We want a small syringe pump for our catalogue, for school science rooms and small labs that feed liquid slowly into a reaction or a flow cell. They can't tie up a big pump for that. It's driven by a stepper and runs from the controller box we already sell: 12 V, 2 A, two-phase, current settable up to 1.5 A a winding, with a lead that ends in a six-way JST PH plug. We expect to make about 300 a year.

It has to take ordinary disposable syringes of 1 to 5 mL, which means barrels of 6 to 14 mm, and people should be able to swap them by hand without tools or loose adapters. I need 65 N on the plunger, up to 2 mm/s, at least 75 mm of travel, and full steps no coarser than 0.01 mm. The plunger must stay put when the power goes off. Students will block the outlet and run it into both ends, and that mustn't break it. For now it only pushes, but I'd like to sell a drawing-in kit later without changing the pump.

Several will stand side by side on a bench, so keep it within 260 x 70 x 100 mm without the syringe, and under 1.2 kg. It lives indoors and gets the odd drip of water. Teachers want the class to see the drive working, and a technician should be able to take it apart with hand tools. We have a laser cutter, mills, lathes, a press brake, welding and printers, and the usual outside firms for castings, mouldings, profiles, springs, gears, plating and catalogue motion parts.

The designer's answer:

**1. What the syringe asks of the frame**

The hard case is a blocked 5 mL syringe. Its 14 mm barrel sits highest in any V-shaped cradle, so its thrust has the longest lever on everything below. Every main part is sized for 65 N there, and then for a stall.

**2. Syringe above the screw**

The syringe could lie beside the drive or above it. The drive is 62 mm wide over its guide bearings, so a 14 mm barrel outside it makes 76 mm, over the 70 allowed. It goes above. The screw axis is 41.5 mm above the table. Plunger axes run from 54.5 mm (6 mm barrel) to 65.2 mm (14 mm barrel), so the lever to the screw is at most 23.7 mm.

**3. A fine screw, driven directly**

- A belt on a 32 mm-per-turn pulley moves 0.16 mm a step and lets go when the power does. A screw that advances 8 mm per turn still moves 0.04 mm.
- An M8 x 1 screw gives 1/200 = 0.005 mm. Its lead angle is 2.4 degrees against a friction angle of about 9.7, so it holds by itself.
- 2 mm/s is 120 rpm, so no gearbox is needed.

**4. Plain sleeves on two rods**

The plunger tips the pusher with 65 x 23.7 = 1540 N mm, or 770 on each 6 mm rod. A single short ball bushing takes such a moment on a few balls at its ends. A second one behind it would cost 7 mm of stroke and need its own housing.

I use one flanged plain bushing per rod, with a bronze sleeve that bears over 16 mm. Peak pressure is 6 x 770 / (6 x 16²) = 3.0 MPa, against about 15 for such bronze. The price is drag: 2 x 0.1 x 1540 / 10.7 = 29 N with greased rods.

**5. Motor, and a winding that protects the frame**

- The nut needs 65 + 29 = 94 N. A greased thread takes about 0.80 N mm per newton, so 75 N mm.
- A stock 42 x 40 mm NEMA 17 motor holds 0.4 N m at 1.5 A. At 0.6 A it holds 160 N mm and gives about 140 running, a margin of 1.9, which is enough.
- With 160 N mm a stall gives about 160 N at the nut; with fresh grease it may reach 160 / 0.80 = 200. The stock motor at 1.5 A would give about 400 N, which the frame can't take (see 6), and students can turn up a controller that is set to 0.6 A. The motor is therefore a weaker one of the same size, specially wound with 0.6 / 1.5 = 0.4 times the turns in wire 1.6 times as thick. It holds 160 N mm at 1.5 A, the most that the controller gives, is run at that and should shed no more heat than the stock one at 0.6 A; its torque at 120 rpm and its heat on the acrylic have to be tested. A spare must have the same winding and label.

**6. Clear plates on an aluminium base**

Aluminium plates would be some 20 times stiffer, but they hide the drive. Moulded ones make no sense at 300 a year. I choose 9.5 mm cast acrylic for the front, rear and motor plates and the pusher, and 8 mm for the outer plate.

- The front plate bends most at its base screws, 7 mm above the table, where their holes leave 49 mm of width: 160 x 58.2 / 737 = 12.6 MPa at a 160 N stall, or 15 in the thinnest sheet; 200 N could bring that to 19. At the edges of the holes it is about double, near 40, where cast acrylic breaks at about 70 in a short pull. That it bears repeated or lasting stalls without crazing isn't shown; a plate has to be loaded so before release, and thickened if it crazes.
- Thrust runs from the front plate through the base to the rear plate. Each plate has two M5 screws, 7 mm above the table. A stall pulls each front screw with 160 x 65.2 / 7 / 2 = 745 N. Tightened to 1 N m they clamp with about 1000 N, against the 931 N that a 200 N stall would pull. That is only 7% to spare on an estimate, before any creep, so it isn't shown that the foot stays shut. The clamping force has to be measured; if it falls short, a steel strip under the heads must let the screws be tightened further. With the stock motor at 1.5 A the pull would be about 1860 N and the foot would open.
- Truss heads 11.8 mm across keep the pressure on the acrylic to 12 MPa.
- The base is a stock 60 x 15 slotted profile, 120 mm long.

**7. Thrust kept out of the motor**

A KFL08 flange bearing on the rear plate's front face is locked to the screw and takes the thrust. At the front the screw floats in an MR128 bearing. The coupling is rigid, so the flange bearing is bolted down last, where the screw holds it.

The rods are screwed to the outer plate and float at the motor end, with 2.5 mm to the motor. Sheet thickness varies by 8%, and three thin plates use up 2.3 of that.

**8. One loose bar for all barrels**

Two notched plates, 15 mm apart, cradle the barrel, and its flange bears on the front plate's rear face. A bar on two M3 studs presses the barrel down under thumb nuts. Belly down it holds barrels of 6 to 10 mm; turned over, 9 to 14. Separate inserts would get lost.

**9. Ends of travel without switches**

Forward, the bushings' flanges meet four screw heads on the front plate. Backward, the pusher meets a nylon stop 1 mm before the drive nut's screws would touch the turning collar. The travel is 20.5 + 66.6 = 87.1 mm.

**Making**

- Plates, pusher, stud blocks and bar: laser-cut acrylic, with fits and threads machined afterwards. Seats are measured from one face, because the sheet's thickness varies.
- Base: profile sawn, faced and tapped.
- Rods: ground shaft, cut, chamfered and tapped at one end.
- Drive nut: turned brass, with milled flats.
- Rear stop: printed PA12.
- Bought: motor, coupling, lead screw, bearings, bushings, brass standoffs, thumb nuts, screws, label.

**Assembly and service**

1. On a flat table, screw four long standoffs to the rear plate, and the plate to the base.
2. Fit motor and coupling to the motor plate. Hold it to the standoffs, pass both rods through, then tighten it.
3. Lock the lead screw in the coupling. Slide on the flange bearing, lock its collar, add the rear stop and bolt both down.
4. Build the pusher with its bushings and nut, and let the screw draw it on.
5. Add the front plate with its bearing and short standoffs, then the stud blocks and outer plate. Pull the rods tight against the outer plate.
6. Fit bar and thumb nuts, and stick the label on the motor's top, where a pump alongside can't hide it. Grease screw and rods, run the stroke and calibrate by weighing water.

The frame is screwed together, so the pusher comes out once the front is off. The motor's cable plugs in under the motor, 16 mm above the table, and doesn't move; the cover's switch will need a second one.

**Check against the brief**

| Target | Verdict |
|---|---|
| 1 to 5 mL, barrels 6 to 14 mm, no tools or adapters | Met; the wings of a 1 mL syringe must lie level, as the screw passes 9 mm below its axis |
| 65 N at 2 mm/s | Met by calculation: 75 of 140 N mm, greased; to be tested |
| 75 mm travel | Met: 87.1 mm; the pusher stops 6.9 mm from the front plate, so try each syringe for what it leaves behind |
| Steps of 0.01 mm | Met: 0.005 mm |
| Holds without power | Met: the thread locks |
| Survives blocking and both ends | To be tested at 1.5 A, the controller's highest setting, including that the motor backs off a stop again; by calculation a 200 N stall pulls each front screw with 931 N, against the 1000 N that it clamps with, which is too close (see 6) |
| Drawing-in kit later | Prepared: slots and holes in the pusher. When drawing, only the clamp's friction holds the barrel, so that is to be tested with the kit |
| 260 x 70 x 100 mm | Met without the cover: 234 x 62 x 86, with the bar up on a 5 mL syringe. Not met with it until its front slides back when the syringe is out: 234 + 45 = 279 mm long |
| 1.2 kg | Met without the cover, by estimate: 0.85 kg at first, nearer 1.0 adding up the pieces; that leaves about 0.2 for the cover, so to be weighed with it |
| 12 V controller and its plug | Current and socket fit: 1.5 A a winding, six-way PH. The windings are on pins 1 and 3, and 4 and 6; whether the controller's lead is wired so must be asked |
| Indoors, drips of water | To be tested: the frame can't rust, but rods, bearings and a few screws aren't stainless, and the motor isn't sealed, though it sits at the far end from the outlet |
| Drive visible, hand tools | Met without the cover, which must be as clear: clear plates, open sides, and screws for drivers, hex keys and spanners |
| 300 a year | Met for our own pieces: no tooling. Whether a maker will wind 300 motors a year is still to be asked |

**Weak spots that stay open**

- The front plate springs an estimated 0.4 to 0.5 mm at full thrust, so flow lags at start and stop. To be measured.
- Acrylic creeps under screw heads. The M5 screws need a check after some months, as a stall uses three quarters or more of their clamping force.
- Alcohol and thread lock craze acrylic. Screws go in dry, and a label on the motor's top forbids both.
- With both screw and rods dry, 65 N isn't assured. A running test must find how often to grease them, and the label must say it.
- Plain sleeves may creep unevenly at the slowest feeds. To be tested.
- The gap ahead of the pusher is open to fingers, and a blocked 1 mL syringe can burst: a 200 N stall, less some drag, makes up to 200 / 28.3 = 7.1 MPa on a 6 mm circle, and more in the barrel's narrower bore. This can't stay: a hinged clear cover must enclose the pusher's run and the whole syringe, with a switch that cuts the controller's 12 V when it opens. Its shape has to be worked out: only 4 mm a side and 26 mm of length are left, and a 1 mL barrel stands out some 45 mm, so the cover's front must slide out over the barrel, and back by at least 45 - 26 = 19 mm plus its wall when the syringe is out. The thread keeps a blocked syringe under pressure even with the power cut, so the label also says to run the pusher back before opening the cover, and to wear goggles.

The model below still has no cover and no label. I won't release the pump until it has both.

design.py (build123d, millimetres) builds the pieces and their assembly, and ends with product, the parts list, where each made piece names the folder of its shop programs. Its other words: bodies: what moves as one, the first standing still; joins: how the copies of a body hold; joints: a tree, each at 0 in the pose drawn; after: joints that move first; holds_by: the pair that keeps a setting, or hand, or load; flexible: thin and springy; stops: copies that meet at the end of a range; couples: gears, screws, belts and cables; cables: drawn only; order: each copy with the way it comes from, and how far; show: about six seconds of the product at work; comes_out: pulls right out; yearly: how many are made in a year; spec: the ratings, loads, sizes and flows of such a product; drives: what moves each axis; tools: tool points with their payload. Part 1 of 2:

FILE: design.py
import math

from build123d import *


# Frame. Heights are above the table; y runs from the base's motor end to the syringe end.
WIDTH = 60
THICK, THIN = 9.5, 8  # cast acrylic sheet; the blanks are annealed at 80 C after the laser, which has no step here
SHEET_SCATTER = 0.08  # the sheet keeps its cast faces, and may be this share thicker or thinner
PLATE_TOP = 68
CORNER_R, SMALL_R = 4, 2
AXIS_Z = 41.5
MOTOR_BAY, CLAMP_BAY = 20, 15
MOTOR_PLATE_FOOT, OUTER_PLATE_FOOT = 20, 18
LEAD_IN = 0.4

# Metric screws: clearance holes and tap drills
M3, M3_CLEAR, M3_CLOSE, M3_CORE = 3, 3.4, 3.2, 2.5
M4, M4_CLEAR, M4_CORE = 4, 4.5, 3.3
M5, M5_CLEAR, M5_CORE = 5, 5.5, 4.2
M3_NUT_AF, M3_NUT_H, WASHER_T, M4_WASHER_T = 5.5, 2.4, 0.5, 0.8
CAP_HEAD_D, CAP_HEAD_H = 5.5, 3  # ISO 4762 M3
TRUSS_D, TRUSS_H, PLATE_SCREW_L = 6.9, 1.9, 14  # JIS B 1111 truss head, which spreads its load on the acrylic
BASE_TRUSS_D, BASE_TRUSS_H, BASE_SCREW_L = 11.8, 3.1, 20  # the same in M5

# Base: 15 x 60 profile with three 8 mm T-slots and a screw port close under each. The base and its four screws carry the whole thrust.
BASE_L, BASE_H, BASE_R = 120, 15, 1.5
SLOT_PITCH, SLOT_W, SLOT_DEPTH = 20, 8, 4.5
SLOT_LIP, SLOT_ROOM, SLOT_FLANK = 1.5, 12, 2
PORT_Z, PORT_THREAD, BASE_WALL = 7, 13, 1.5
CELL_W, CELL_H, CELL_R = 11.5, 7, 1
EDGE_CELL_W = 4.25

# Stations along y
REAR_Y = -THICK
MOTOR_PLATE_Y = REAR_Y - MOTOR_BAY
MOTOR_Y = MOTOR_PLATE_Y - THICK
FRONT_Y = BASE_L + THICK
OUTER_Y = FRONT_Y + CLAMP_BAY
CLAMP_Y = FRONT_Y + CLAMP_BAY / 2
PUSHER_Y = 37

# Guide rods. They only guide: a screw clamps each one's front end to the outer plate, and its plain rear end floats in the motor plate.
ROD_D, ROD_X, ROD_Z = 6, 20, 38
ROD_THREAD, ROD_CORE, ROD_CHAMFER = 8, 10, 0.5
ROD_SEAT = 6.03
ROD_GAP = 2.5  # to the motor's face; three plates of the thinnest sheet use up 2.3
ROD_Y = MOTOR_Y + ROD_GAP
ROD_L = OUTER_Y - ROD_Y

# Standoffs
STANDOFF_AF, EDGE_BREAK = 5, 0.3
STANDOFF_THREAD = 7.5
BAY_X, BAY_LOW, BAY_HIGH = 26, 24, 64
NOSE_OFFSET = 7

# Barrel notch and clamp. Belly down, the bar holds barrels of 6 to 10 (1 and 2 mL); turned over, of 9 to 14 (to 5 mL).
NOTCH_R, NOTCH_Z, NOTCH_ANGLE, NOTCH_LIP_R = 3.5, 55, 20, 1
NOTCH_APEX = NOTCH_Z - NOTCH_R / math.sin(math.radians(NOTCH_ANGLE))
STUD_X, STUD_L = 22, 30
BLOCK_Z, TENON_W = 51, 10.5
BLOCK_W = 13  # the bar's belly passes between the blocks until its ends lie on the stud nuts
TENON_PLAY, SHEET_PLAY = 0.5, 0.8
RELIEF_R, RELIEF_INSET = 1.5, 1  # round reliefs keep the windows' corners from cracking
BAR_L, BAR_LIFT, BAR_R = 56, 11, 1
BAR_END, BELLY, BELLY_W, BELLY_ANGLE, BELLY_R = 5.5, 8, 9, 30, 4
BAR_Z = BLOCK_Z + THIN + M3_NUT_H
BAR_TOP = BAR_Z + BAR_END
THUMB_D, THUMB_HEAD, THUMB_NECK, THUMB_H = 12, 2.5, 6, 7.5  # DIN 466 M3
THUMB_EDGE, THUMB_SINK, THUMB_PITCH, THUMB_R = 0.3, 5, 0.5, 0.5
KNURLS, KNURL_DEPTH = 60, 0.2

# Pusher; its slots and the holes under them take a plunger keeper, without which the pump pushes but does not draw
PUSHER_FOOT, PUSHER_TOP = 26, 77.5
KEEPER_X, KEEPER_HOLE_Z, KEEPER_SLOT_Z, KEEPER_SLOT_L, KEEPER_SLOT_W = 22, 58.5, 68.5, 7, 3.6
THRUST = 65
BARREL_D = 14  # a 5 mL syringe
SYRINGE_Z = NOTCH_APEX + BARREL_D / 2 / math.sin(math.radians(NOTCH_ANGLE))

# Lead screw, M8 x 1, and its nut. The thread runs from end to end: coupling and bearings sit on its crests.
SCREW_D, LEAD, THREAD_DEPTH, THREAD_ROOT, THREAD_ANGLE = 8, 1, 0.55, 0.2, 60
SCREW_L, SCREW_CHAMFER = 155, 0.7
NUT_D, NUT_L, NUT_FLANGE_D, NUT_FLANGE_T, NUT_FLATS, NUT_HOLES = 10.2, 11, 22, 4, 13, 16
NUT_BORE, NUT_SCREW_L = 10.25, 8
# The nut's flange and its screws' tips lie sunk in the pusher's front, so that the lowest plunger's button meets a flat face
POCKET_W, POCKET_L, POCKET_R, POCKET_DEPTH = 16, 22.4, 4, 5

# Rigid coupling, 5 to 8
COUPLING_D, COUPLING_L, COUPLING_OPENING = 16, 23, 23
COUPLING_Y, SET_SCREW_INSET, SET_SCREW_L, SET_SCREW_ANGLES = MOTOR_PLATE_Y, 5.5, 5, (0, 120)
SPINDLE_ANGLE = 10
SLIP = 0.03  # play of the bought bores on their shafts
SCREW_Y = COUPLING_Y + COUPLING_L / 2

# KFL08 flange bearing
KFL_L, KFL_W, KFL_HOLES, KFL_HOLE_D, KFL_FLANGE, KFL_H, KFL_BOSS_D = 48, 27, 37, 4.8, 4, 8.5, 24
KFL_RING_D, KFL_RING_W, KFL_COLLAR_D, KFL_COLLAR_H, KFL_SET_Z = 21, 7, 12, 12.5, 10.5
KFL_RING_Z, KFL_SET_L, KFL_BALL, KFL_LIP = 1, 3, 3.5, 0.5
KFL_SCREW_L, M4_PAN_D, M4_PAN_H = 20, 8, 3.1

# Rear stop: a half ring on the flange bearing's housing, under its lower screw. Two pads meet the pusher's rear face on both sides
# of the lead screw, so that a stall does not tip the carriage, and STOP_CLEAR before the drive nut's screws reach the turning collar.
STOP_D, STOP_BORE, STOP_DROP, STOP_PAD_L, STOP_CLEAR = 25, 17, 0.5, 6, 1
STOP_FOOT_W, STOP_FOOT_T, STOP_FOOT_R, STOP_PLAY, STOP_SCREW_L = 14, 8, 4, 0.3, 30
STOP_Y = KFL_COLLAR_H + STOP_CLEAR + CAP_HEAD_H

# MR128 ball bearing, in an H7 seat between a shoulder and an SB 12 snap ring; the screw floats in its bore
FRONT_BEARING_D, FRONT_BEARING_W = 12, 3.5
FRONT_BEARING_BALL, SCREW_CLEAR = 1.2, 10.8
SNAP_T, SNAP_W, SNAP_GAP, GROOVE_D, GROOVE_W, GROOVE_LIP = 1, 1.3, 3, 12.4, 1.1, 1.5
SEAT_DEPTH = GROOVE_LIP + GROOVE_W + FRONT_BEARING_W

# Plain linear bearing in the LMK6 size: a flanged steel shell with a graphite-plugged bronze sleeve between two wipers.
# The plunger pushes above the drive nut, and the sleeves carry that tipping moment over their whole length. The rods are greased.
LM_D, LM_L, LM_FLANGE, LM_FLANGE_D, LM_FLANGE_T, LM_CIRCLE = 12, 19, 22, 28, 5, 20
LM_CBORE_D, LM_CBORE_DEPTH, LM_SEAL_D, LM_SEAL_T = 6, 3.1, 11, 1.2
LM_RELIEF_W, LM_RELIEF_D, LM_EDGE = 1, 11.6, 0.2
LM_SEAT, LM_SCREW_L = 12.05, 16
SLEEVE_D, SLEEVE_L = 10, LM_L - 2 * LM_SEAL_T  # bore 6 F7 on the g6 rod

# The pusher's travel, from the rear stop to the screw heads on the front plate
TRAVEL_BACK = PUSHER_Y - STOP_Y
TRAVEL_FORWARD = BASE_L - TRUSS_H - (PUSHER_Y + THICK + LM_FLANGE_T)

# NEMA 17 stepper motor; z runs along its shaft from the mounting face
MOTOR_W, MOTOR_HOLES, CAP_CORNER, STACK_CORNER_D = 42.3, 31, 4, 50
FRONT_CAP_T, STACK_L, REAR_CAP_T, CAP_EDGE = 7.5, 23, 9.5, 0.4
MOTOR_L = FRONT_CAP_T + STACK_L + REAR_CAP_T
STACK_Z = -FRONT_CAP_T - STACK_L / 2
CAP_HOLE_D, CAP_CBORE_D, CAP_CBORE_DEPTH = 9, 6.2, 2.5
PILOT_D, PILOT_H, PILOT_SEAT = 22, 2, 22.05
SHAFT_D, SHAFT_OUT, SHAFT_FLAT_L, FLAT_DEPTH, SHAFT_RECESS = 5, 20, 15, 0.5, 1
CAP_FLOOR, CAP_BOSS_D, TIE_SCREW_L = 3, 20, 32
POLES, POLE_W, POLE_TEETH, YOKE_AF, STATOR_BORE, SHOE_W, SHOE_R = 8, 4.5, 6, 36, 26, 8.8, 14.6
LINER, LINER_RISE, COIL_BUILD, COIL_DEPTH = 0.5, 3.5, 2.5, 2.4
ROTOR_D, ROTOR_TEETH, TOOTH_GAP, TOOTH_DEPTH, CORE_L, CORE_GAP = 25.7, 50, 0.9, 0.7, 11, 0.6
MAGNET_D, MAGNET_T, SPACER_D, SPACER_L = 21, 2, 8, 2.2
B625_D, B625_W, B625_BALL, WAVE_T = 16, 5, 2.8, 0.5
B625_Z = CORE_GAP / 2 + CORE_L + SPACER_L
SOCKET_W, SOCKET_H, SOCKET_IN, SOCKET_OUT, SOCKET_WALL = 14, 4.8, 19, 25.5, 0.7  # JST PH, six ways
PINS, PIN_PITCH, PIN_W, BOARD_T, BOARD_IN, HOOD_T = 6, 2, 0.5, 1, 15, 1.8
WIRE_D, WIRE_LIFT = 0.47, 0.6
SOCKET_Z = -FRONT_CAP_T - STACK_L - SOCKET_H

# The coupling's set screws as (height, shaft)
COUPLING_ENDS = [(SET_SCREW_INSET, SHAFT_D), (COUPLING_L - SET_SCREW_INSET, SCREW_D)]

# Ball bearings as (bore, outside, width, ball, number of balls)
KFL_INSERT = (SCREW_D, KFL_RING_D, KFL_RING_W, KFL_BALL, 8)
MR128 = (SCREW_D, FRONT_BEARING_D, FRONT_BEARING_W, FRONT_BEARING_BALL, 12)
B625 = (SHAFT_D, B625_D, B625_W, B625_BALL, 7)
RACE_GAP, SHIELD_T, BALL_PLAY = 0.2, 0.3, 0.02

# Hole patterns in the plates, as (x, height)
SIDES = (-1, 1)
AXIS_AT = (0, AXIS_Z)
ROD_AT = [(s * ROD_X, ROD_Z) for s in SIDES]
PORT_AT = [(s * SLOT_PITCH, PORT_Z) for s in SIDES]
BAY_AT = [(s * BAY_X, z) for z in (BAY_LOW, BAY_HIGH) for s in SIDES]
NOSE_AT = [(x, z + s * NOSE_OFFSET) for s in SIDES for x, z in ROD_AT]
KFL_AT = [(0, AXIS_Z + s * KFL_HOLES / 2) for s in SIDES]
NUT_AT = [(0, AXIS_Z + s * NUT_HOLES / 2) for s in SIDES]
NUT_SPARE_AT = [(s * NUT_HOLES / 2, AXIS_Z) for s in SIDES]
MOTOR_SQUARE = [(a * MOTOR_HOLES / 2, b * MOTOR_HOLES / 2) for b in SIDES for a in SIDES]
MOTOR_AT = [(x, AXIS_Z + y) for x, y in MOTOR_SQUARE]
LM_OFFSET = LM_CIRCLE / 2 * math.cos(math.radians(45))
LM_SQUARE = [(a * LM_OFFSET, b * LM_OFFSET) for b in SIDES for a in SIDES]
LM_AT = [(x + u, z + v) for x, z in ROD_AT for u, v in LM_SQUARE]
KEEPER_AT = [(s * KEEPER_X, KEEPER_HOLE_Z) for s in SIDES]
KEEPER_SLOT_AT = [(s * KEEPER_X, KEEPER_SLOT_Z) for s in SIDES]
WINDOW_W, WINDOW_H = TENON_W + TENON_PLAY, THIN + SHEET_PLAY
WINDOW_AT = [(s * STUD_X, BLOCK_Z + WINDOW_H / 2) for s in SIDES]
STUD_AT = [(s * STUD_X, 0) for s in SIDES]

UP = (Align.CENTER, Align.CENTER, Align.MIN)
DOWN = (Align.CENTER, Align.CENTER, Align.MAX)
FOOT = (Align.CENTER, Align.MIN)
FORE, AFT = 1, -1


def holes(points, d, top, depth=None, lead_in=0):
    """Holes down from the face at height top, in the part that is being built."""
    for x, y in points:
        with Locations((x, y, top)):
            Cylinder(d / 2, depth or top, align=DOWN, mode=Mode.SUBTRACT)
            if lead_in:
                Cone(d / 2, d / 2 + lead_in, lead_in, align=DOWN, mode=Mode.SUBTRACT)


# Outlines that the laser cuts


def standing_outline(top_r):
    with BuildSketch(mode=Mode.PRIVATE) as outline:
        Rectangle(WIDTH, PLATE_TOP, align=FOOT)
        fillet(outline.vertices().group_by(Axis.Y)[-1], top_r)
        fillet(outline.vertices().group_by(Axis.Y)[0], BASE_R)
    return outline.sketch


def rear_outline():
    with BuildSketch(mode=Mode.PRIVATE) as outline:
        add(standing_outline(CORNER_R))
        with Locations(AXIS_AT):
            Circle(COUPLING_OPENING / 2, mode=Mode.SUBTRACT)
    return outline.sketch


def motor_outline():
    with BuildSketch(mode=Mode.PRIVATE) as outline:
        with Locations((0, MOTOR_PLATE_FOOT)):
            RectangleRounded(WIDTH, PLATE_TOP - MOTOR_PLATE_FOOT, CORNER_R, align=FOOT)
    return outline.sketch


def cradle_outline(foot):
    """A plate with the barrel's notch and the two windows for the stud blocks."""
    half = (PLATE_TOP - NOTCH_APEX) * math.tan(math.radians(NOTCH_ANGLE))
    with BuildSketch(mode=Mode.PRIVATE) as outline:
        with Locations((0, foot)):
            RectangleRounded(WIDTH, PLATE_TOP - foot, SMALL_R, align=FOOT)
        Polygon((0, NOTCH_APEX), (half, PLATE_TOP), (-half, PLATE_TOP), align=None, mode=Mode.SUBTRACT)
        fillet(outline.vertices().sort_by_distance((0, NOTCH_APEX, 0))[0], NOTCH_R)
        fillet(outline.vertices().group_by(Axis.Y)[-1].sort_by(Axis.X)[1:3], NOTCH_LIP_R)
        with Locations(*WINDOW_AT):
            Rectangle(WINDOW_W, WINDOW_H, mode=Mode.SUBTRACT)
            with GridLocations(WINDOW_W - 2 * RELIEF_INSET, WINDOW_H - 2 * RELIEF_INSET, 2, 2):
                Circle(RELIEF_R, mode=Mode.SUBTRACT)
    return outline.sketch


def pusher_outline():
    with BuildSketch(mode=Mode.PRIVATE) as outline:
        with Locations((0, PUSHER_FOOT)):
            RectangleRounded(WIDTH, PUSHER_TOP - PUSHER_FOOT, BASE_R, align=FOOT)
    return outline.sketch


def block_outline():
    with BuildSketch(mode=Mode.PRIVATE) as outline:
        Rectangle(BLOCK_W, CLAMP_BAY - TENON_PLAY)
        Rectangle(TENON_W, CLAMP_BAY + 2 * THIN)
    return outline.sketch


def bar_outline():
    """Seen along the barrel; the ends' underside is on y = 0."""
    root = BELLY_W / 2 + BELLY / math.tan(math.radians(BELLY_ANGLE))
    with BuildSketch(mode=Mode.PRIVATE) as outline:
        RectangleRounded(BAR_L, BAR_END, BAR_R, align=FOOT)
        Polygon((-root, 0), (-BELLY_W / 2, -BELLY), (BELLY_W / 2, -BELLY), (root, 0), align=None)
        fillet(outline.vertices().filter_by_position(Axis.X, -STUD_X, STUD_X), BELLY_R)
    return outline.sketch


# Made pieces. Each plate lies on z = 0 with its machined face up; its y is the height above the table.


def base_section():
    floor = BASE_H - SLOT_DEPTH
    slot = [(SLOT_W / 2, BASE_H), (SLOT_W / 2, BASE_H - SLOT_LIP), (SLOT_ROOM / 2, BASE_H - SLOT_LIP),
            (SLOT_ROOM / 2, floor + SLOT_FLANK), (SLOT_ROOM / 2 - SLOT_FLANK, floor)]
    with BuildSketch(mode=Mode.PRIVATE) as section:
        RectangleRounded(WIDTH, BASE_H, BASE_R, align=FOOT)
        with GridLocations(SLOT_PITCH, 0, 3, 1):
            Polygon(*[(-x, y) for x, y in slot], *slot[::-1], align=None, mode=Mode.SUBTRACT)
        with Locations(*PORT_AT, (0, PORT_Z)):
            Circle(M5_CORE / 2, mode=Mode.SUBTRACT)
        with Locations(*[(s * SLOT_PITCH / 2, BASE_WALL) for s in SIDES]):
            RectangleRounded(CELL_W, CELL_H, CELL_R, align=FOOT, mode=Mode.SUBTRACT)
        with Locations(*[(s * (WIDTH / 2 - BASE_WALL - EDGE_CELL_W / 2), BASE_WALL) for s in SIDES]):
            RectangleRounded(EDGE_CELL_W, CELL_H, CELL_R, align=FOOT, mode=Mode.SUBTRACT)
    return section.sketch


def make_base():
    with BuildPart() as base:
        extrude(base_section(), BASE_L)
        for top in (PORT_THREAD, BASE_L):
            holes(PORT_AT, M5, top, PORT_THREAD)
    return base.part


def make_rear_plate():
    with BuildPart() as plate:
        extrude(rear_outline(), THICK)
        holes(ROD_AT, ROD_SEAT, THICK, lead_in=LEAD_IN)
        holes(BAY_AT + NOSE_AT, M3_CLEAR, THICK)
        holes(KFL_AT, M4_CLEAR, THICK)  # KFL08
        holes(PORT_AT, M5_CLEAR, THICK)
    return plate.part


def make_motor_plate():
    with BuildPart() as plate:
        extrude(motor_outline(), THICK)
        holes([AXIS_AT], PILOT_SEAT, THICK, lead_in=LEAD_IN)  # NEMA 17 pilot
        holes(BAY_AT + MOTOR_AT + NOSE_AT, M3_CLEAR, THICK)
        holes(ROD_AT, ROD_SEAT, THICK)
        with Locations(*ROD_AT):
            Cone(ROD_SEAT / 2 + LEAD_IN, ROD_SEAT / 2, LEAD_IN, align=UP, mode=Mode.SUBTRACT)
    return plate.part


def make_front_plate():
    with BuildPart() as plate:
        extrude(cradle_outline(0), THICK)
        holes([AXIS_AT], SCREW_CLEAR, THICK)
        holes([AXIS_AT], FRONT_BEARING_D, THICK, SEAT_DEPTH, LEAD_IN)  # MR128
        holes([AXIS_AT], GROOVE_D, THICK - GROOVE_LIP, GROOVE_W)  # SB 12 snap ring
        holes(ROD_AT, ROD_SEAT, THICK, lead_in=LEAD_IN)
        holes(NOSE_AT, M3_CLEAR, THICK)
        holes(KFL_AT[:1], M4_CLEAR, THICK)
        holes(PORT_AT, M5_CLEAR, THICK)
    return plate.part


def make_outer_plate():
    with BuildPart() as plate:
        extrude(cradle_outline(OUTER_PLATE_FOOT), THIN)
        holes([AXIS_AT], SCREW_CLEAR, THIN)
        holes(NOSE_AT, M3_CLEAR, THIN)
        holes(ROD_AT, M3_CLEAR, THIN)  # for the rods' end screws
        holes(KFL_AT[:1], M4_CLEAR, THIN)
    return plate.part


def make_pusher():
    with BuildPart() as plate:
        extrude(pusher_outline(), THICK)
        holes(ROD_AT, LM_SEAT, THICK, lead_in=LEAD_IN)  # LMK6
        with BuildSketch(Plane.XY.offset(THICK)):
            with Locations(AXIS_AT):
                RectangleRounded(POCKET_W, POCKET_L, POCKET_R)
        extrude(amount=-POCKET_DEPTH, mode=Mode.SUBTRACT)
        holes([AXIS_AT], NUT_BORE, THICK - POCKET_DEPTH, lead_in=LEAD_IN)
        holes(LM_AT + NUT_AT + NUT_SPARE_AT + KEEPER_AT, M3_CLOSE, THICK)
        with BuildSketch():
            with Locations(*KEEPER_SLOT_AT):
                SlotOverall(KEEPER_SLOT_L, KEEPER_SLOT_W, rotation=90)
        extrude(amount=THICK, mode=Mode.SUBTRACT)
    return plate.part


def make_stud_block():
    with BuildPart() as block:
        extrude(block_outline(), THIN)
        holes([(0, 0)], M3, THIN)
    return block.part


def make_clamp_bar():
    with BuildPart() as bar:
        extrude(bar_outline(), THICK)
        with BuildSketch(Plane.XZ):
            with Locations(*[(x, THICK / 2) for x, _ in STUD_AT]):
                Circle(M3_CLEAR / 2)
        extrude(amount=-BAR_END, mode=Mode.SUBTRACT)
    return bar.part


def make_guide_rod():
    with BuildPart() as rod:
        Cylinder(ROD_D / 2, ROD_L, align=UP)
        chamfer(rod.edges().filter_by(GeomType.CIRCLE), ROD_CHAMFER)
        for d, depth in ((M3_CORE, ROD_CORE), (M3, ROD_THREAD)):
            holes([(0, 0)], d, ROD_L, depth)
    return rod.part


def make_rear_stop():
    """The lead screw runs along z; the foot stands on z = 0, on the housing's lower ear."""
    hanging, boss = (Align.CENTER, Align.MAX), KFL_H - KFL_FLANGE
    with BuildPart() as stop:
        with BuildSketch():
            Circle(STOP_D / 2)
            RectangleRounded(STOP_FOOT_W, KFL_L / 2, STOP_FOOT_R, align=hanging)
            Circle(STOP_BORE / 2, mode=Mode.SUBTRACT)
            with Locations((0, -STOP_DROP)):
                Rectangle(STOP_D, STOP_D, align=FOOT, mode=Mode.SUBTRACT)
        extrude(amount=STOP_FOOT_T)
        with BuildSketch(Plane.XY.offset(STOP_FOOT_T)):
            Circle(STOP_D / 2)
            Circle(STOP_BORE / 2, mode=Mode.SUBTRACT)
            with Locations((0, -STOP_DROP)):
                Rectangle(STOP_D, STOP_PAD_L, align=hanging, mode=Mode.INTERSECT)
        extrude(amount=STOP_Y - KFL_FLANGE - STOP_FOOT_T)
        Cylinder(KFL_W / 2 - KFL_LIP + STOP_PLAY, boss, align=UP, mode=Mode.SUBTRACT)  # KFL08: the boss locates it, and its rim takes the load
        holes([(0, -KFL_HOLES / 2)], M4_CLEAR, STOP_FOOT_T, lead_in=LEAD_IN)
    return stop.part


def make_drive_nut():
    with BuildPart() as nut:
        with BuildSketch():
            Circle(NUT_FLANGE_D / 2)
            Rectangle(NUT_FLATS, 2 * NUT_FLANGE_D, mode=Mode.INTERSECT)
        extrude(amount=NUT_FLANGE_T)
        Cylinder(NUT_D / 2, NUT_L, align=UP)
        chamfer(nut.edges().sort_by(Axis.Z)[-1], EDGE_BREAK)
        holes([(0, 0)], SCREW_D, NUT_L)
        holes([(0, s * NUT_HOLES / 2) for s in SIDES], M3, NUT_FLANGE_T)
    return nut.part


# Bought: standoffs, thumb nut and coupling


def standoff(length):
    with BuildPart() as post:
        Cylinder(STANDOFF_AF / 2 + 2 * EDGE_BREAK, length, align=UP)
        chamfer(post.edges().filter_by(GeomType.CIRCLE), 2 * EDGE_BREAK)
        with BuildSketch():
            RegularPolygon(STANDOFF_AF / 2, 6, major_radius=False)
        extrude(amount=length, mode=Mode.INTERSECT)
        holes([(0, 0)], M3_CORE, length)
        for top in (STANDOFF_THREAD, length):
            holes([(0, 0)], M3, top, STANDOFF_THREAD)
    return post.part


def make_long_standoff():
    return standoff(MOTOR_BAY)


def make_short_standoff():
    return standoff(CLAMP_BAY)


def make_thumb_nut():
    with BuildPart() as nut:
        Cylinder(THUMB_NECK / 2, THUMB_H, align=UP)
        with Locations((0, 0, THUMB_H)):
            Cylinder(THUMB_D / 2, THUMB_HEAD, align=DOWN)
        chamfer(nut.edges().filter_by(GeomType.CIRCLE).group_by(SortBy.RADIUS)[-1], THUMB_EDGE)
        fillet(nut.edges().filter_by(GeomType.CIRCLE).group_by(SortBy.RADIUS)[0].sort_by(Axis.Z)[-1], THUMB_R)
        with BuildSketch():
            with PolarLocations(THUMB_D / 2, KNURLS):
                RegularPolygon(KNURL_DEPTH, 4)
        extrude(amount=THUMB_H, mode=Mode.SUBTRACT)
        holes([(0, 0)], M3, THUMB_H, lead_in=(THUMB_SINK - M3) / 2)
    return nut.part


def radial(z, angle, r):
    """On the coupling or a collar: z points outward at that height, angle and radius."""
    return Pos(0, 0, z) * Rot(0, 0, angle) * Pos(r, 0, 0) * Rot(0, 90, 0)


def make_coupling():
    with BuildPart() as coupling:
        Cylinder(COUPLING_D / 2, COUPLING_L, align=UP)
        holes([(0, 0)], SHAFT_D + SLIP, COUPLING_L)
        holes([(0, 0)], SCREW_D + SLIP, COUPLING_L, COUPLING_L / 2)
        ends = coupling.edges().filter_by(GeomType.CIRCLE).group_by(Axis.Z)
        chamfer(ends[0] + ends[-1], LEAD_IN)
        with Locations(*[radial(z, a, 0) for z, _ in COUPLING_ENDS for a in SET_SCREW_ANGLES]):
            Cylinder(M4 / 2, COUPLING_D, align=UP, mode=Mode.SUBTRACT)
    return coupling.part


# Bought: lead screw and bearings


def make_lead_screw():
    root, over = SCREW_D / 2 - THREAD_DEPTH, SCREW_D / 2 + LEAD / 10
    mouth = THREAD_ROOT + 2 * (over - root) * math.tan(math.radians(THREAD_ANGLE / 2))
    with BuildPart() as groove:
        with BuildLine() as turn:
            Helix(LEAD, LEAD, SCREW_D / 2)
        with BuildSketch(Plane.XZ):
            Polygon((root, -THREAD_ROOT / 2), (over, -mouth / 2), (over, mouth / 2), (root, THREAD_ROOT / 2), align=None)
        sweep(path=turn.line, is_frenet=True)
    with BuildPart() as screw:
        Cylinder(SCREW_D / 2, SCREW_L, align=UP)
        chamfer(screw.edges().filter_by(GeomType.CIRCLE), SCREW_CHAMFER)
        with Locations(*[(0, 0, z + LEAD / 4) for z in range(-LEAD, SCREW_L + LEAD, LEAD)]):
            add(groove.part, mode=Mode.SUBTRACT)
    return screw.part


def ring(outside, bore, width):
    with BuildPart() as part:
        Cylinder(outside / 2, width, align=UP)
        Cylinder(bore / 2, width, align=UP, mode=Mode.SUBTRACT)
    return part.part


def race_sizes(bore, outside, width, ball, count):
    """Diameters of the inner ring's shoulder, the ball circle and the outer ring's shoulder."""
    circle = (bore + outside) / 2
    return circle - 0.7 * ball, circle, circle + 0.7 * ball


def inner_ring(bore, outside, width, ball, count, collar=0):
    shoulder, circle, _ = race_sizes(bore, outside, width, ball, count)
    with BuildPart() as race:
        with BuildSketch(Plane.XZ):
            Polygon((bore / 2, 0), (shoulder / 2, 0), (shoulder / 2, width + collar), (bore / 2, width + collar), align=None)
            with Locations((circle / 2, width / 2)):
                Circle(ball / 2 + BALL_PLAY, mode=Mode.SUBTRACT)
        revolve(axis=Axis.Z)
    return race.part


def outer_ring(bore, outside, width, ball, count):
    # The two shields and the balls are one solid with the ring
    lip, circle, shoulder = race_sizes(bore, outside, width, ball, count)
    with BuildPart() as race:
        Cylinder(outside / 2, width, align=UP)
        holes([(0, 0)], lip + 2 * RACE_GAP, width)
        holes([(0, 0)], shoulder, width - SHIELD_T, width - 2 * SHIELD_T)
        with Locations((0, 0, width / 2)):
            with PolarLocations(circle / 2, count, 180 / count):
                Sphere(ball / 2, rotation=(0, 0, 90))
    return race.part


def make_flange_bearing_housing():
    ear = (KFL_L - KFL_HOLES) / 2
    lean = math.asin((KFL_W / 2 - ear) / (KFL_HOLES / 2))
    flank = [(KFL_W / 2 * math.cos(lean), KFL_W / 2 * math.sin(lean)), (ear * math.cos(lean), KFL_HOLES / 2 + ear * math.sin(lean))]
    side = [(x, -y) for x, y in flank[::-1]] + flank
    ears = [(0, s * KFL_HOLES / 2) for s in SIDES]
    with BuildPart() as housing:
        with BuildSketch():
            Polygon(*side, *[(-x, -y) for x, y in side], align=None)
            Circle(KFL_W / 2)
            with Locations(*ears):
                Circle(ear)
        extrude(amount=KFL_FLANGE)
        with Locations((0, 0, KFL_FLANGE)):
            Cone(KFL_W / 2 - KFL_LIP, KFL_BOSS_D / 2, KFL_H - KFL_FLANGE, align=UP)
        holes([(0, 0)], KFL_RING_D - 2 * KFL_LIP, KFL_H)
        holes([(0, 0)], KFL_RING_D, KFL_RING_Z + KFL_RING_W, KFL_RING_W)  # a ball seat, in which the insert aligns itself
        holes(ears, KFL_HOLE_D, KFL_FLANGE)
    return housing.part


def make_flange_bearing_outer_ring():
    return outer_ring(*KFL_INSERT)


def make_flange_bearing_inner_ring():
    with BuildPart() as collar:
        add(inner_ring(*KFL_INSERT, collar=KFL_COLLAR_H - KFL_RING_Z - KFL_RING_W))
        with Locations(*[radial(KFL_SET_Z - KFL_RING_Z, a, 0) for a in SET_SCREW_ANGLES]):
            Cylinder(M3 / 2, KFL_COLLAR_D, align=UP, mode=Mode.SUBTRACT)
    return collar.part


def make_front_bearing_outer_ring():
    return outer_ring(*MR128)


def make_front_bearing_inner_ring():
    return inner_ring(*MR128)


def make_snap_ring():
    with BuildPart() as clip:
        add(ring(GROOVE_D, GROOVE_D - 2 * SNAP_W, SNAP_T))
        Box(SNAP_GAP, GROOVE_D, SNAP_T, align=(Align.CENTER, Align.MAX, Align.MIN), mode=Mode.SUBTRACT)
    return clip.part


def make_linear_bearing():
    with BuildPart() as sleeve:
        with BuildSketch():
            Rectangle(LM_FLANGE, LM_FLANGE)
            Circle(LM_FLANGE_D / 2, mode=Mode.INTERSECT)
        extrude(amount=LM_FLANGE_T)
        with Locations((0, 0, LM_FLANGE_T)):
            Cylinder(LM_D / 2, LM_L, align=DOWN)
        chamfer(sleeve.edges().sort_by(Axis.Z)[0], LM_EDGE)
        with BuildSketch():
            Circle(LM_D / 2)
            Circle(LM_RELIEF_D / 2, mode=Mode.SUBTRACT)
        extrude(amount=-LM_RELIEF_W, mode=Mode.SUBTRACT)
        holes([(0, 0)], SLEEVE_D, LM_FLANGE_T, LM_L)
        for top in (LM_FLANGE_T, LM_FLANGE_T - LM_L + LM_SEAL_T):
            holes([(0, 0)], LM_SEAL_D, top, LM_SEAL_T)
        holes(LM_SQUARE, M3_CLEAR, LM_FLANGE_T)
        holes(LM_SQUARE, LM_CBORE_D, LM_FLANGE_T, LM_CBORE_DEPTH)
    return sleeve.part


def make_bronze_sleeve():
    # The graphite plugs, flush in its wall, are one solid with it
    with BuildPart() as sleeve:
        Cylinder(SLEEVE_D / 2, SLEEVE_L, align=UP)
        holes([(0, 0)], ROD_D + SLIP, SLEEVE_L)
        chamfer(sleeve.edges().filter_by(GeomType.CIRCLE).group_by(SortBy.RADIUS)[0], EDGE_BREAK)
    return sleeve.part


def make_wiper():
    return ring(LM_SEAL_D, ROD_D + SLIP, LM_SEAL_T)


# Bought: the stepper motor


def octagon(across_flats):
    with BuildSketch(mode=Mode.PRIVATE) as section:
        RegularPolygon(across_flats / 2, POLES, major_radius=False, rotation=180 / POLES)
    return section.sketch


def end_cap(thickness, seat_floor):
    """Outer face on z = 0, hollow side up."""
    with BuildPart(mode=Mode.PRIVATE) as cap:
        with BuildSketch():
            Rectangle(MOTOR_W, MOTOR_W)
            chamfer(vertices(), CAP_CORNER)
            fillet(vertices(), 2 * CAP_EDGE)
        extrude(amount=thickness)
        chamfer(cap.edges().group_by(Axis.Z)[0], CAP_EDGE)
        extrude(octagon(YOKE_AF).moved(Pos(0, 0, CAP_FLOOR)), thickness, mode=Mode.SUBTRACT)
        rim = thickness + STACK_L / 2 - B625_Z
        Cylinder(CAP_BOSS_D / 2, rim, align=UP)
        holes([(0, 0)], B625_D, rim, rim - seat_floor)
    return cap.part


def make_motor_front_cap():
    seat_floor = -STACK_Z - B625_Z - B625_W
    with BuildPart() as cap:
        add(end_cap(FRONT_CAP_T, seat_floor), rotation=(180, 0, 0))
        Cylinder(PILOT_D / 2, PILOT_H, align=UP)
        chamfer(cap.edges().sort_by(Axis.Z)[-1], CAP_EDGE)
        holes([(0, 0)], CAP_HOLE_D, PILOT_H, FRONT_CAP_T)
        holes(MOTOR_SQUARE, M3, 0, FRONT_CAP_T)
    return cap.part


def make_motor_rear_cap():
    socket_floor = MOTOR_L + SOCKET_Z - BOARD_T
    with BuildPart() as cap:
        add(end_cap(REAR_CAP_T, MOTOR_L + STACK_Z - B625_Z - B625_W - WAVE_T))
        with Locations((0, -(SOCKET_IN + SOCKET_OUT) / 2, socket_floor)):
            Box(SOCKET_W + 2, SOCKET_OUT - SOCKET_IN, HOOD_T, align=DOWN)
        with Locations((0, -(BOARD_IN + SOCKET_OUT) / 2, socket_floor)):
            Box(SOCKET_W, SOCKET_OUT - BOARD_IN, REAR_CAP_T, align=UP, mode=Mode.SUBTRACT)
        holes([(0, 0)], CAP_HOLE_D, CAP_FLOOR)
        holes(MOTOR_SQUARE, M3_CLOSE, REAR_CAP_T)
        holes(MOTOR_SQUARE, CAP_CBORE_D, CAP_CBORE_DEPTH)
    return cap.part


def make_motor_stator():
    pitch = 360 / ROTOR_TEETH
    with BuildPart() as stator:
        with BuildSketch():
            Rectangle(MOTOR_W, MOTOR_W)
            Circle(STACK_CORNER_D / 2, mode=Mode.INTERSECT)
            fillet(vertices(), SMALL_R)
            add(octagon(YOKE_AF), mode=Mode.SUBTRACT)
            with PolarLocations(SHOE_R, POLES):
                Rectangle(YOKE_AF / 2 - SHOE_R, POLE_W, align=(Align.MIN, Align.CENTER))
                Rectangle(SHOE_R - STATOR_BORE / 2 + 1, SHOE_W, align=(Align.MAX, Align.CENTER))
            Circle(STATOR_BORE / 2, mode=Mode.SUBTRACT)
            for gap in range(1, POLE_TEETH):
                with PolarLocations(STATOR_BORE / 2, POLES, (gap - POLE_TEETH / 2) * pitch):
                    Rectangle(2 * TOOTH_DEPTH, TOOTH_GAP, mode=Mode.SUBTRACT)
            with Locations(*MOTOR_SQUARE):
                Circle(M3_CLOSE / 2, mode=Mode.SUBTRACT)
        extrude(amount=STACK_L / 2, both=True)
    return stator.part


def make_motor_insulator():
    """Half of the slot lining, from the middle of the stack outward."""
    inward = (Align.MIN, Align.CENTER)
    with BuildPart() as liner:
        with BuildSketch():
            add(octagon(YOKE_AF))
            add(octagon(YOKE_AF - 2 * LINER), mode=Mode.SUBTRACT)
            with PolarLocations(SHOE_R, POLES):
                Rectangle(LINER, SHOE_W, align=inward)
        extrude(amount=STACK_L / 2 + LINER_RISE)
        with BuildSketch():
            with PolarLocations(SHOE_R, POLES):
                Rectangle(YOKE_AF / 2 - SHOE_R, POLE_W + 2 * LINER, align=inward)
        extrude(amount=STACK_L / 2 + LINER)
        with BuildSketch():
            with PolarLocations(SHOE_R, POLES):
                Rectangle(YOKE_AF / 2 - SHOE_R, POLE_W, align=inward)
        extrude(amount=STACK_L / 2, mode=Mode.SUBTRACT)
        split(bisect_by=Plane.XY.offset(LINER / 2))
    return liner.part


def make_motor_coil():
    w, h = POLE_W + 2 * LINER, STACK_L + 2 * LINER
    with BuildPart() as coil:
        with BuildSketch(Plane.YZ):
            RectangleRounded(w + 2 * COIL_BUILD, h + 2 * COIL_BUILD, COIL_BUILD)
            Rectangle(w, h, mode=Mode.SUBTRACT)
        extrude(amount=COIL_DEPTH)
    return coil.part


def make_motor_shaft():
    with BuildPart() as shaft:
        with Locations((0, 0, SHAFT_OUT)):
            Cylinder(SHAFT_D / 2, SHAFT_OUT + MOTOR_L - SHAFT_RECESS, align=DOWN)
        chamfer(shaft.edges().filter_by(GeomType.CIRCLE), CAP_EDGE)
        with Locations((SHAFT_D / 2, 0, SHAFT_OUT)):
            Box(2 * FLAT_DEPTH, SHAFT_D, SHAFT_FLAT_L, align=DOWN, mode=Mode.SUBTRACT)
    return shaft.part


def make_rotor_core():
    with BuildPart() as core:
        with BuildSketch():
            Circle(ROTOR_D / 2)
            Circle(SHAFT_D / 2, mode=Mode.SUBTRACT)
            with PolarLocations(ROTOR_D / 2, ROTOR_TEETH):
                Rectangle(2 * TOOTH_DEPTH, TOOTH_GAP, mode=Mode.SUBTRACT)
        extrude(amount=CORE_L)
        holes([(0, 0)], MAGNET_D, (MAGNET_T - CORE_GAP) / 2)
    return core.part


def make_rotor_magnet():
    return ring(MAGNET_D, SHAFT_D, MAGNET_T)


def make_rotor_spacer():
    return ring(SPACER_D, SHAFT_D, SPACER_L)


def make_motor_bearing_inner_ring():
    return inner_ring(*B625)


def make_motor_bearing_outer_ring():
    return outer_ring(*B625)


def make_motor_wave_washer():
    return ring(B625_D - 2 * RACE_GAP, B625_D - 4, WAVE_T)  # drawn flat


PIN_X = [(k - (PINS - 1) / 2) * PIN_PITCH for k in range(PINS)]
PIN_Y = SOCKET_IN + PIN_W


def make_motor_board():
    with BuildPart() as board:
        with BuildSketch():
            with Locations((0, -SOCKET_OUT)):
                Rectangle(SOCKET_W, SOCKET_OUT - BOARD_IN, align=FOOT)
            with Locations(*[(x, -PIN_Y) for x in PIN_X]):
                Rectangle(PIN_W, PIN_W, mode=Mode.SUBTRACT)
        extrude(amount=-BOARD_T)
    return board.part


def make_motor_pin():
    with BuildPart() as pin:
        with Locations((0, -PIN_Y, -BOARD_T)):
            Box(PIN_W, PIN_W, BOARD_T + SOCKET_H / 2, align=UP)
        with Locations((0, PIN_W / 2 - PIN_Y, SOCKET_H / 2)):
            Box(PIN_W, SOCKET_OUT - PIN_Y - 1, PIN_W, align=(Align.CENTER, Align.MAX, Align.MIN))
    return pin.part


def make_motor_socket():
    mouth = (Align.CENTER, Align.MIN, Align.CENTER)
    with BuildPart() as socket:
        with Locations((0, -SOCKET_OUT, SOCKET_H / 2)):
            Box(SOCKET_W, SOCKET_OUT - SOCKET_IN, SOCKET_H, align=mouth)
            Box(SOCKET_W - 2 * SOCKET_WALL, SOCKET_OUT - PIN_Y - 1, SOCKET_H - 2 * SOCKET_WALL, align=mouth, mode=Mode.SUBTRACT)
        with Locations((0, -SOCKET_OUT, SOCKET_H)):
            Box(SOCKET_W - 3 * PIN_PITCH, PIN_PITCH + 1, 2 * SOCKET_WALL, align=mouth, mode=Mode.SUBTRACT)  # keyway for the plug
        with Locations(*[(x, 0, 0) for x in PIN_X]):
            add(make_motor_pin(), mode=Mode.SUBTRACT)
    return socket.part


# Bought: screws and nuts


def shank(d, length):
    with BuildPart(mode=Mode.PRIVATE) as part:
        Cylinder(d / 2, length, align=DOWN)
        chamfer(part.edges().sort_by(Axis.Z)[0], 0.12 * d)
    return part.part


def hex_key(across_flats, top, depth):
    with BuildPart(mode=Mode.PRIVATE) as key:
        with BuildSketch(Plane.XY.offset(top)):
            RegularPolygon(across_flats / 2, 6, major_radius=False)
        extrude(amount=-depth)
    return key.part


def domed_head(d, height, rim, crown_d):
    with BuildPart(mode=Mode.PRIVATE) as head:
        with BuildSketch(Plane.XZ):
            with BuildLine():
                Polyline((crown_d / 2, height), (0, height), (0, 0), (d / 2, 0), (d / 2, rim))
                SagittaArc((crown_d / 2, height), (d / 2, rim), height / 10)
            make_face()
        revolve(axis=Axis.Z)
    return head.part


def pan_screw(d, length, head_d, head_h, rim=0.45):
    with BuildPart() as screw:
        add(shank(d, length))
        add(domed_head(head_d, head_h, rim * head_h, 0.6 * head_d))
        with BuildSketch(Plane.XY.offset(head_h)):
            Rectangle(d, d / 4)
            Rectangle(d / 4, d)
        extrude(amount=-0.6 * head_h, mode=Mode.SUBTRACT)
    return screw.part


def make_plate_screw():
    return pan_screw(M3, PLATE_SCREW_L, TRUSS_D, TRUSS_H, rim=0.2)


def make_rod_screw():
    return pan_screw(M3, PLATE_SCREW_L, 5.6, 2.4)


def make_clamp_stud():
    return pan_screw(M3, STUD_L, 5.6, 2.4)


def make_motor_tie_screw():
    return pan_screw(M3, TIE_SCREW_L, 5.6, 2.4)


def make_flange_bearing_screw():
    return pan_screw(M4, KFL_SCREW_L, M4_PAN_D, M4_PAN_H)


def make_stop_screw():
    return pan_screw(M4, STOP_SCREW_L, M4_PAN_D, M4_PAN_H)


def make_base_screw():
    return pan_screw(M5, BASE_SCREW_L, BASE_TRUSS_D, BASE_TRUSS_H, rim=0.2)


def cap_screw(length):
    with BuildPart() as screw:
        add(shank(M3, length))
        Cylinder(CAP_HEAD_D / 2, CAP_HEAD_H, align=UP)
        chamfer(screw.edges().sort_by(Axis.Z)[-1], 0.25)
        add(hex_key(2.5, CAP_HEAD_H, 1.6), mode=Mode.SUBTRACT)
    return screw.part


def make_drive_nut_screw():
    return cap_screw(NUT_SCREW_L)


def make_linear_bearing_screw():
    return cap_screw(LM_SCREW_L)


def set_screw(d, length):
    with BuildPart() as screw:
        add(shank(d, length))
        add(hex_key(d / 2, 0, 0.4 * length), mode=Mode.SUBTRACT)
    return screw.part


def make_coupling_set_screw():
    return set_screw(M4, SET_SCREW_L)


def make_collar_set_screw():
    return set_screw(M3, KFL_SET_L)


def hex_nut(d, across_flats, height, collar=0):
    corner, edge = across_flats / math.sqrt(3), across_flats / 16
    with BuildPart() as nut:
        with BuildSketch(Plane.XZ):
            Polygon((0, 0), (across_flats / 2, 0), (corner + 0.1, edge), (corner + 0.1, height - edge), (across_flats / 2, height), (0, height), align=None)
        revolve(axis=Axis.Z)
        add(hex_key(across_flats, height, height), mode=Mode.INTERSECT)
        if collar:
            Cylinder(across_flats / 2 - 0.2, height + collar, align=UP)
            fillet(nut.edges().sort_by(Axis.Z)[-1], collar / 2)
        holes([(0, 0)], d, height + collar)
    return nut.part


def make_stud_nut():
    return hex_nut(M3, M3_NUT_AF, M3_NUT_H)


def make_linear_bearing_nut():
    return hex_nut(M3, M3_NUT_AF, M3_NUT_H, 1.6)


def make_locknut():
    return hex_nut(M4, 7, 3.2, 1.8)


def make_motor_screw_washer():
    return ring(7, M3_CLOSE, WASHER_T)


def make_locknut_washer():
    return ring(9, 4.3, M4_WASHER_T)


def along(way, y, at=(0, 0)):
    """A place at station y whose z points FORE or AFT, and whose y points up."""
    return Plane((at[0], y, at[1]), x_dir=(-way, 0, 0), z_dir=(0, way, 0)).location

def copies(name, *numbers):
    return [f"{name}-{n}" for n in numbers]


def first(name, count):
    return copies(name, *range(1, count + 1))


if __name__ == "__main__":
    plate_screw, base_screw, washer = make_plate_screw(), make_base_screw(), make_motor_screw_washer()
    nut_screw, slider_screw, slider_nut = make_drive_nut_screw(), make_linear_bearing_screw(), make_linear_bearing_nut()
    guide_rod, long_standoff, short_standoff = make_guide_rod(), make_long_standoff(), make_short_standoff()
    stud_block, clamp_stud, stud_nut, thumb_nut = make_stud_block(), make_clamp_stud(), make_stud_nut(), make_thumb_nut()
    linear_bearing, bronze_sleeve, wiper = make_linear_bearing(), make_bronze_sleeve(), make_wiper()
    rod_screw, locknut, locknut_washer = make_rod_screw(), make_locknut(), make_locknut_washer()
    coupling_screw, collar_screw = make_coupling_set_screw(), make_collar_set_screw()
    insulator, coil, core, spacer = make_motor_insulator(), make_motor_coil(), make_rotor_core(), make_rotor_spacer()
    inner_race, outer_race = make_motor_bearing_inner_ring(), make_motor_bearing_outer_ring()
    tie_screw, pin = make_motor_tie_screw(), make_motor_pin()

    turned = Rot(0, 0, SPINDLE_ANGLE)
    motor, kfl, coupling = along(FORE, MOTOR_Y, AXIS_AT), along(FORE, 0, AXIS_AT), along(FORE, COUPLING_Y, AXIS_AT) * turned
    front_bearing = along(FORE, BASE_L + GROOVE_LIP + GROOVE_W, AXIS_AT)
    stack = motor * Pos(0, 0, STACK_Z)
    halves = [stack, stack * Rot(0, 180, 0)]
    socket = motor * Pos(0, 0, SOCKET_Z)
    face_y = PUSHER_Y + THICK
    flanges = [along(FORE, face_y, at) for at in ROD_AT]
    set_screws = [radial(z, a, d / 2 - FLAT_DEPTH * (d == SHAFT_D and a == 0) + SET_SCREW_L) for z, d in COUPLING_ENDS for a in SET_SCREW_ANGLES]

    assembly = Compound(children=[
        along(FORE, 0) * make_base(),  # Base-1
        along(FORE, REAR_Y) * make_rear_plate(),  # Rear plate-1
        along(AFT, MOTOR_PLATE_Y) * make_motor_plate(),  # Motor plate-1
        along(AFT, FRONT_Y) * make_front_plate(),  # Front plate-1
        along(AFT, OUTER_Y + THIN) * make_outer_plate(),  # Outer plate-1
        *[along(way, y, at) * base_screw for way, y in ((AFT, REAR_Y), (FORE, FRONT_Y)) for at in PORT_AT],  # Base screw
        *[along(FORE, MOTOR_PLATE_Y, at) * long_standoff for at in BAY_AT],  # Long standoff
        *[along(FORE, FRONT_Y, at) * short_standoff for at in NOSE_AT],  # Short standoff
        *[along(way, y, at) * plate_screw for way, y in ((FORE, 0), (AFT, MOTOR_Y)) for at in BAY_AT],  # Plate screw
        *[along(way, y, at) * plate_screw for way, y in ((AFT, BASE_L), (FORE, OUTER_Y + THIN)) for at in NOSE_AT],  # Plate screw
        *[along(FORE, MOTOR_PLATE_Y + WASHER_T, at) * plate_screw for at in MOTOR_AT],  # Plate screw
        *[along(FORE, MOTOR_PLATE_Y, at) * washer for at in MOTOR_AT],  # Motor screw washer
        *[along(FORE, ROD_Y, at) * guide_rod for at in ROD_AT],  # Guide rod
        *[along(FORE, OUTER_Y + THIN, at) * rod_screw for at in ROD_AT],  # Rod screw

        *[Pos(x, CLAMP_Y, BLOCK_Z) * stud_block for x, _ in STUD_AT],  # Stud block
        *[Pos(x, CLAMP_Y, BLOCK_Z) * Rot(180, 0, 0) * clamp_stud for x, _ in STUD_AT],  # Clamp stud
        *[Pos(x, CLAMP_Y, BLOCK_Z + THIN) * stud_nut for x, _ in STUD_AT],  # Stud nut
        along(FORE, CLAMP_Y - THICK / 2, (0, BAR_Z)) * make_clamp_bar(),  # Clamp bar-1
        *[Pos(x, CLAMP_Y, BAR_TOP) * thumb_nut for x, _ in STUD_AT],  # Thumb nut

        along(FORE, PUSHER_Y) * make_pusher(),  # Pusher-1
        along(AFT, face_y - POCKET_DEPTH + NUT_FLANGE_T, AXIS_AT) * make_drive_nut(),  # Drive nut-1
        *[along(AFT, PUSHER_Y, at) * nut_screw for at in NUT_AT],  # Drive nut screw
        *[place * linear_bearing for place in flanges],  # Linear bearing
        *[place * Pos(0, 0, LM_FLANGE_T - LM_L + LM_SEAL_T) * bronze_sleeve for place in flanges],  # Bronze sleeve
        *[place * Pos(0, 0, LM_FLANGE_T - z) * wiper for place in flanges for z in (LM_SEAL_T, LM_L)],  # Wiper
        *[along(FORE, face_y + LM_FLANGE_T - LM_CBORE_DEPTH, at) * slider_screw for at in LM_AT],  # Linear bearing screw
        *[along(AFT, PUSHER_Y, at) * Rot(0, 0, 30) * slider_nut for at in LM_AT],  # Linear bearing nut

        along(FORE, SCREW_Y, AXIS_AT) * turned * make_lead_screw(),  # Lead screw-1
        coupling * make_coupling(),  # Coupling-1
        *[coupling * place * coupling_screw for place in set_screws],  # Coupling set screw
        kfl * make_flange_bearing_housing(),  # Flange bearing housing-1
        kfl * Pos(0, 0, KFL_RING_Z) * make_flange_bearing_outer_ring(),  # Flange bearing outer ring-1
        kfl * turned * Pos(0, 0, KFL_RING_Z) * make_flange_bearing_inner_ring(),  # Flange bearing inner ring-1
        *[kfl * turned * radial(KFL_SET_Z, a, SCREW_D / 2 + KFL_SET_L) * collar_screw for a in SET_SCREW_ANGLES],  # Collar set screw
        along(FORE, KFL_FLANGE, AXIS_AT) * make_rear_stop(),  # Rear stop-1
        along(FORE, KFL_FLANGE + STOP_FOOT_T, KFL_AT[0]) * make_stop_screw(),  # Stop screw-1
        along(FORE, KFL_FLANGE, KFL_AT[1]) * make_flange_bearing_screw(),  # Flange bearing screw-1
        *[along(AFT, REAR_Y, at) * locknut_washer for at in KFL_AT],  # Locknut washer
        *[along(AFT, REAR_Y - M4_WASHER_T, at) * locknut for at in KFL_AT],  # Locknut
        front_bearing * make_front_bearing_outer_ring(),  # Front bearing outer ring-1
        front_bearing * make_front_bearing_inner_ring(),  # Front bearing inner ring-1
        front_bearing * Pos(0, 0, -SNAP_T) * make_snap_ring(),  # Snap ring-1

        motor * make_motor_front_cap(),  # Motor front cap-1
        stack * make_motor_stator(),  # Motor stator-1
        motor * Pos(0, 0, -MOTOR_L) * make_motor_rear_cap(),  # Motor rear cap-1
        *[motor * Pos(x, y, CAP_CBORE_DEPTH - MOTOR_L) * Rot(180, 0, 0) * tie_screw for x, y in MOTOR_SQUARE],  # Motor tie screw
        *[half * insulator for half in halves],  # Motor insulator
        *[stack * Rot(0, 0, k * 360 / POLES) * Pos(SHOE_R + LINER, 0, 0) * coil for k in range(POLES)],  # Motor coil
        socket * make_motor_board(),  # Motor board-1
        socket * make_motor_socket(),  # Motor socket-1
        *[socket * Pos(x, 0, 0) * pin for x in PIN_X],  # Motor pin
        *[half * Pos(0, 0, B625_Z) * outer_race for half in halves],  # Motor bearing outer ring
        halves[1] * Pos(0, 0, B625_Z + B625_W) * make_motor_wave_washer(),  # Motor wave washer-1
        motor * turned * make_motor_shaft(),  # Motor shaft-1
        *[half * Rot(0, 0, k * 180 / ROTOR_TEETH) * Pos(0, 0, CORE_GAP / 2) * core for k, half in enumerate(halves)],  # Rotor core
        stack * Pos(0, 0, -MAGNET_T / 2) * make_rotor_magnet(),  # Rotor magnet-1
        *[half * Pos(0, 0, B625_Z - SPACER_L) * spacer for half in halves],  # Rotor spacer
        *[half * Pos(0, 0, B625_Z) * inner_race for half in halves],  # Motor bearing inner ring
    ])

STEPPER = "NEMA 17 stepper motor 42 x 40, 1.8 deg, specially wound for 1.5 A, 0.16 N m, with JST PH socket"
FLANGE_BEARING = "KFL08 flange ball bearing unit"
FRONT_BEARING = "MR128ZZ ball bearing 8 x 12 x 3.5"
LINEAR_BEARING = "flanged plain bushing 6 x 12 x 19, LMK6 size, steel shell with graphite-plugged bronze sleeve and wipers"

MOTOR_CASE = ["Motor front cap-1", "Motor stator-1", "Motor rear cap-1", *first("Motor tie screw", 4), *first("Motor insulator", 2),
              *first("Motor coil", POLES), "Motor board-1", "Motor socket-1", *first("Motor pin", PINS),
              *first("Motor bearing outer ring", 2), "Motor wave washer-1"]
MOTOR_ROTOR = ["Motor shaft-1", *first("Rotor core", 2), "Rotor magnet-1", *first("Rotor spacer", 2), *first("Motor bearing inner ring", 2)]
SLIDERS = [[f"Linear bearing-{k}", f"Bronze sleeve-{k}", *copies("Wiper", 2 * k - 1, 2 * k)] for k in (1, 2)]
NUT_TURNS = BAR_LIFT / THUMB_PITCH * 360
NUT_OFF = (BLOCK_Z + STUD_L - BAR_TOP + THUMB_PITCH) / THUMB_PITCH * 360
TO_FRONT, TO_REAR, ABOVE, BELOW = [0, 1, 0], [0, -1, 0], [0, 0, 1], [0, 0, -1]


def outward(angle):
    turn = math.radians(SPINDLE_ANGLE + angle)
    return [-math.cos(turn), 0, math.sin(turn)]


def bought_standoff(length):
    return {"bought": f"brass hexagon standoff M3 x {length}, female at both ends, {STANDOFF_AF} across flats", "material": "brass C360", "finish": "brass",
            "threads": [{"male": False, "d": M3, "pitch": 0.5, "from": [0, 0, a], "to": [0, 0, b]}
                        for a, b in ((0, STANDOFF_THREAD), (length, length - STANDOFF_THREAD))]}


def bought_truss_screw(d, pitch, length):
    return {"bought": f"truss head screw M{d}x{length}, cross recess, JIS B 1111", "material": "stainless steel 304", "finish": "stainless steel",
            "threads": [{"male": True, "d": d, "pitch": pitch, "from": [0, 0, 0], "to": [0, 0, -length]}]}


def in_motor(x, y, z):
    return [-x, MOTOR_Y + z, AXIS_Z + y]


def over_coils(angle, lift=0):
    """A point on the coils' rear end turns, or lift behind them."""
    r, turn = SHOE_R + LINER + COIL_DEPTH / 2, math.radians(angle)
    return in_motor(r * math.cos(turn), r * math.sin(turn), STACK_Z - STACK_L / 2 - LINER - COIL_BUILD - lift)


def wire(points):
    points = [Vector(p) for p in points]
    ways = [(points[min(k + 1, len(points) - 1)] - points[max(k - 1, 0)]).normalized() for k in range(len(points))]
    return {"d": WIRE_D, "finish": "copper", "through": [["frame", list(p), list(way)] for p, way in zip(points, ways)]}


def winding(pins, start, lift):
    """From one pin through four coils, a quarter turn apart, to the other pin."""
    pads = [in_motor(PIN_X[pin - 1], -BOARD_IN - 1, SOCKET_Z) for pin in pins]
    poles = [start - 90 * k for k in range(4)]
    links = [[over_coils(a - 6), *(over_coils(a - t, lift) for t in (18, 36, 54, 72)), over_coils(a - 84)] for a in poles[:-1]]
    back = [over_coils(a, lift) for a in range(poles[-1] + 360 - 18, 300, -18)]
    return [wire(p) for p in ([pads[0], over_coils(start + 6)], *links, [over_coils(poles[-1] - 6), *back, pads[1]])]


product = {
    "name": "Small syringe pump",
    "yearly": 300,
    "pieces": {
        "Base": {"folder": "base", "material": "aluminium 6063-T6", "finish": "aluminium"},  # a stock profile, sold clear-anodised
        "Rear plate": {"folder": "rear_plate", "material": "acrylic", "finish": "clear"},
        "Motor plate": {"folder": "motor_plate", "material": "acrylic", "finish": "clear"},
        "Front plate": {"folder": "front_plate", "material": "acrylic", "finish": "clear"},
        "Outer plate": {"folder": "outer_plate", "material": "acrylic", "finish": "clear"},
        "Pusher": {"folder": "pusher", "material": "acrylic", "finish": "clear"},
        "Stud block": {"folder": "stud_block", "material": "acrylic", "finish": "clear"},
        "Clamp bar": {"folder": "clamp_bar", "material": "acrylic", "finish": "clear"},
        "Guide rod": {"folder": "guide_rod", "material": "hardened shaft steel", "finish": "chrome"},
        "Rear stop": {"folder": "rear_stop", "material": "PA12", "finish": "white plastic"},
        "Drive nut": {"folder": "drive_nut", "material": "brass C360", "finish": "brass",
                      "threads": [{"male": False, "d": SCREW_D, "pitch": LEAD, "from": [0, 0, 0], "to": [0, 0, NUT_L]}]},

        "Long standoff": bought_standoff(MOTOR_BAY),
        "Short standoff": bought_standoff(CLAMP_BAY),
        "Thumb nut": {"bought": "knurled thumb nut M3, high type, DIN 466", "material": "stainless steel 303", "finish": "stainless steel",
                      "threads": [{"male": False, "d": M3, "pitch": THUMB_PITCH, "from": [0, 0, 0], "to": [0, 0, THUMB_H - (THUMB_SINK - M3) / 2]}]},
        "Coupling": {"bought": f"rigid shaft coupling {COUPLING_D} x {COUPLING_L}, bores {SHAFT_D} and {SCREW_D}",
                     "material": "aluminium 6061-T6", "finish": "#1648c8 anodised aluminium",
                     "threads": [{"male": False, "d": M4, "pitch": 0.7, "from": list(radial(z, a, COUPLING_D / 2).position),
                                  "to": list(radial(z, a, d / 2 - FLAT_DEPTH).position)} for z, d in COUPLING_ENDS for a in SET_SCREW_ANGLES]},
        "Lead screw": {"bought": f"rolled lead screw M8x1 x {SCREW_L}, stock threaded from end to end", "material": "stainless steel 304", "finish": "steel",
                       "threads": [{"male": True, "d": SCREW_D, "pitch": LEAD, "from": [0, 0, 0], "to": [0, 0, SCREW_L]}]},
        "Flange bearing housing": {"bought": FLANGE_BEARING, "material": "zinc", "finish": "zinc"},
        "Flange bearing outer ring": {"bought": FLANGE_BEARING, "material": "bearing steel 100Cr6", "finish": "steel"},
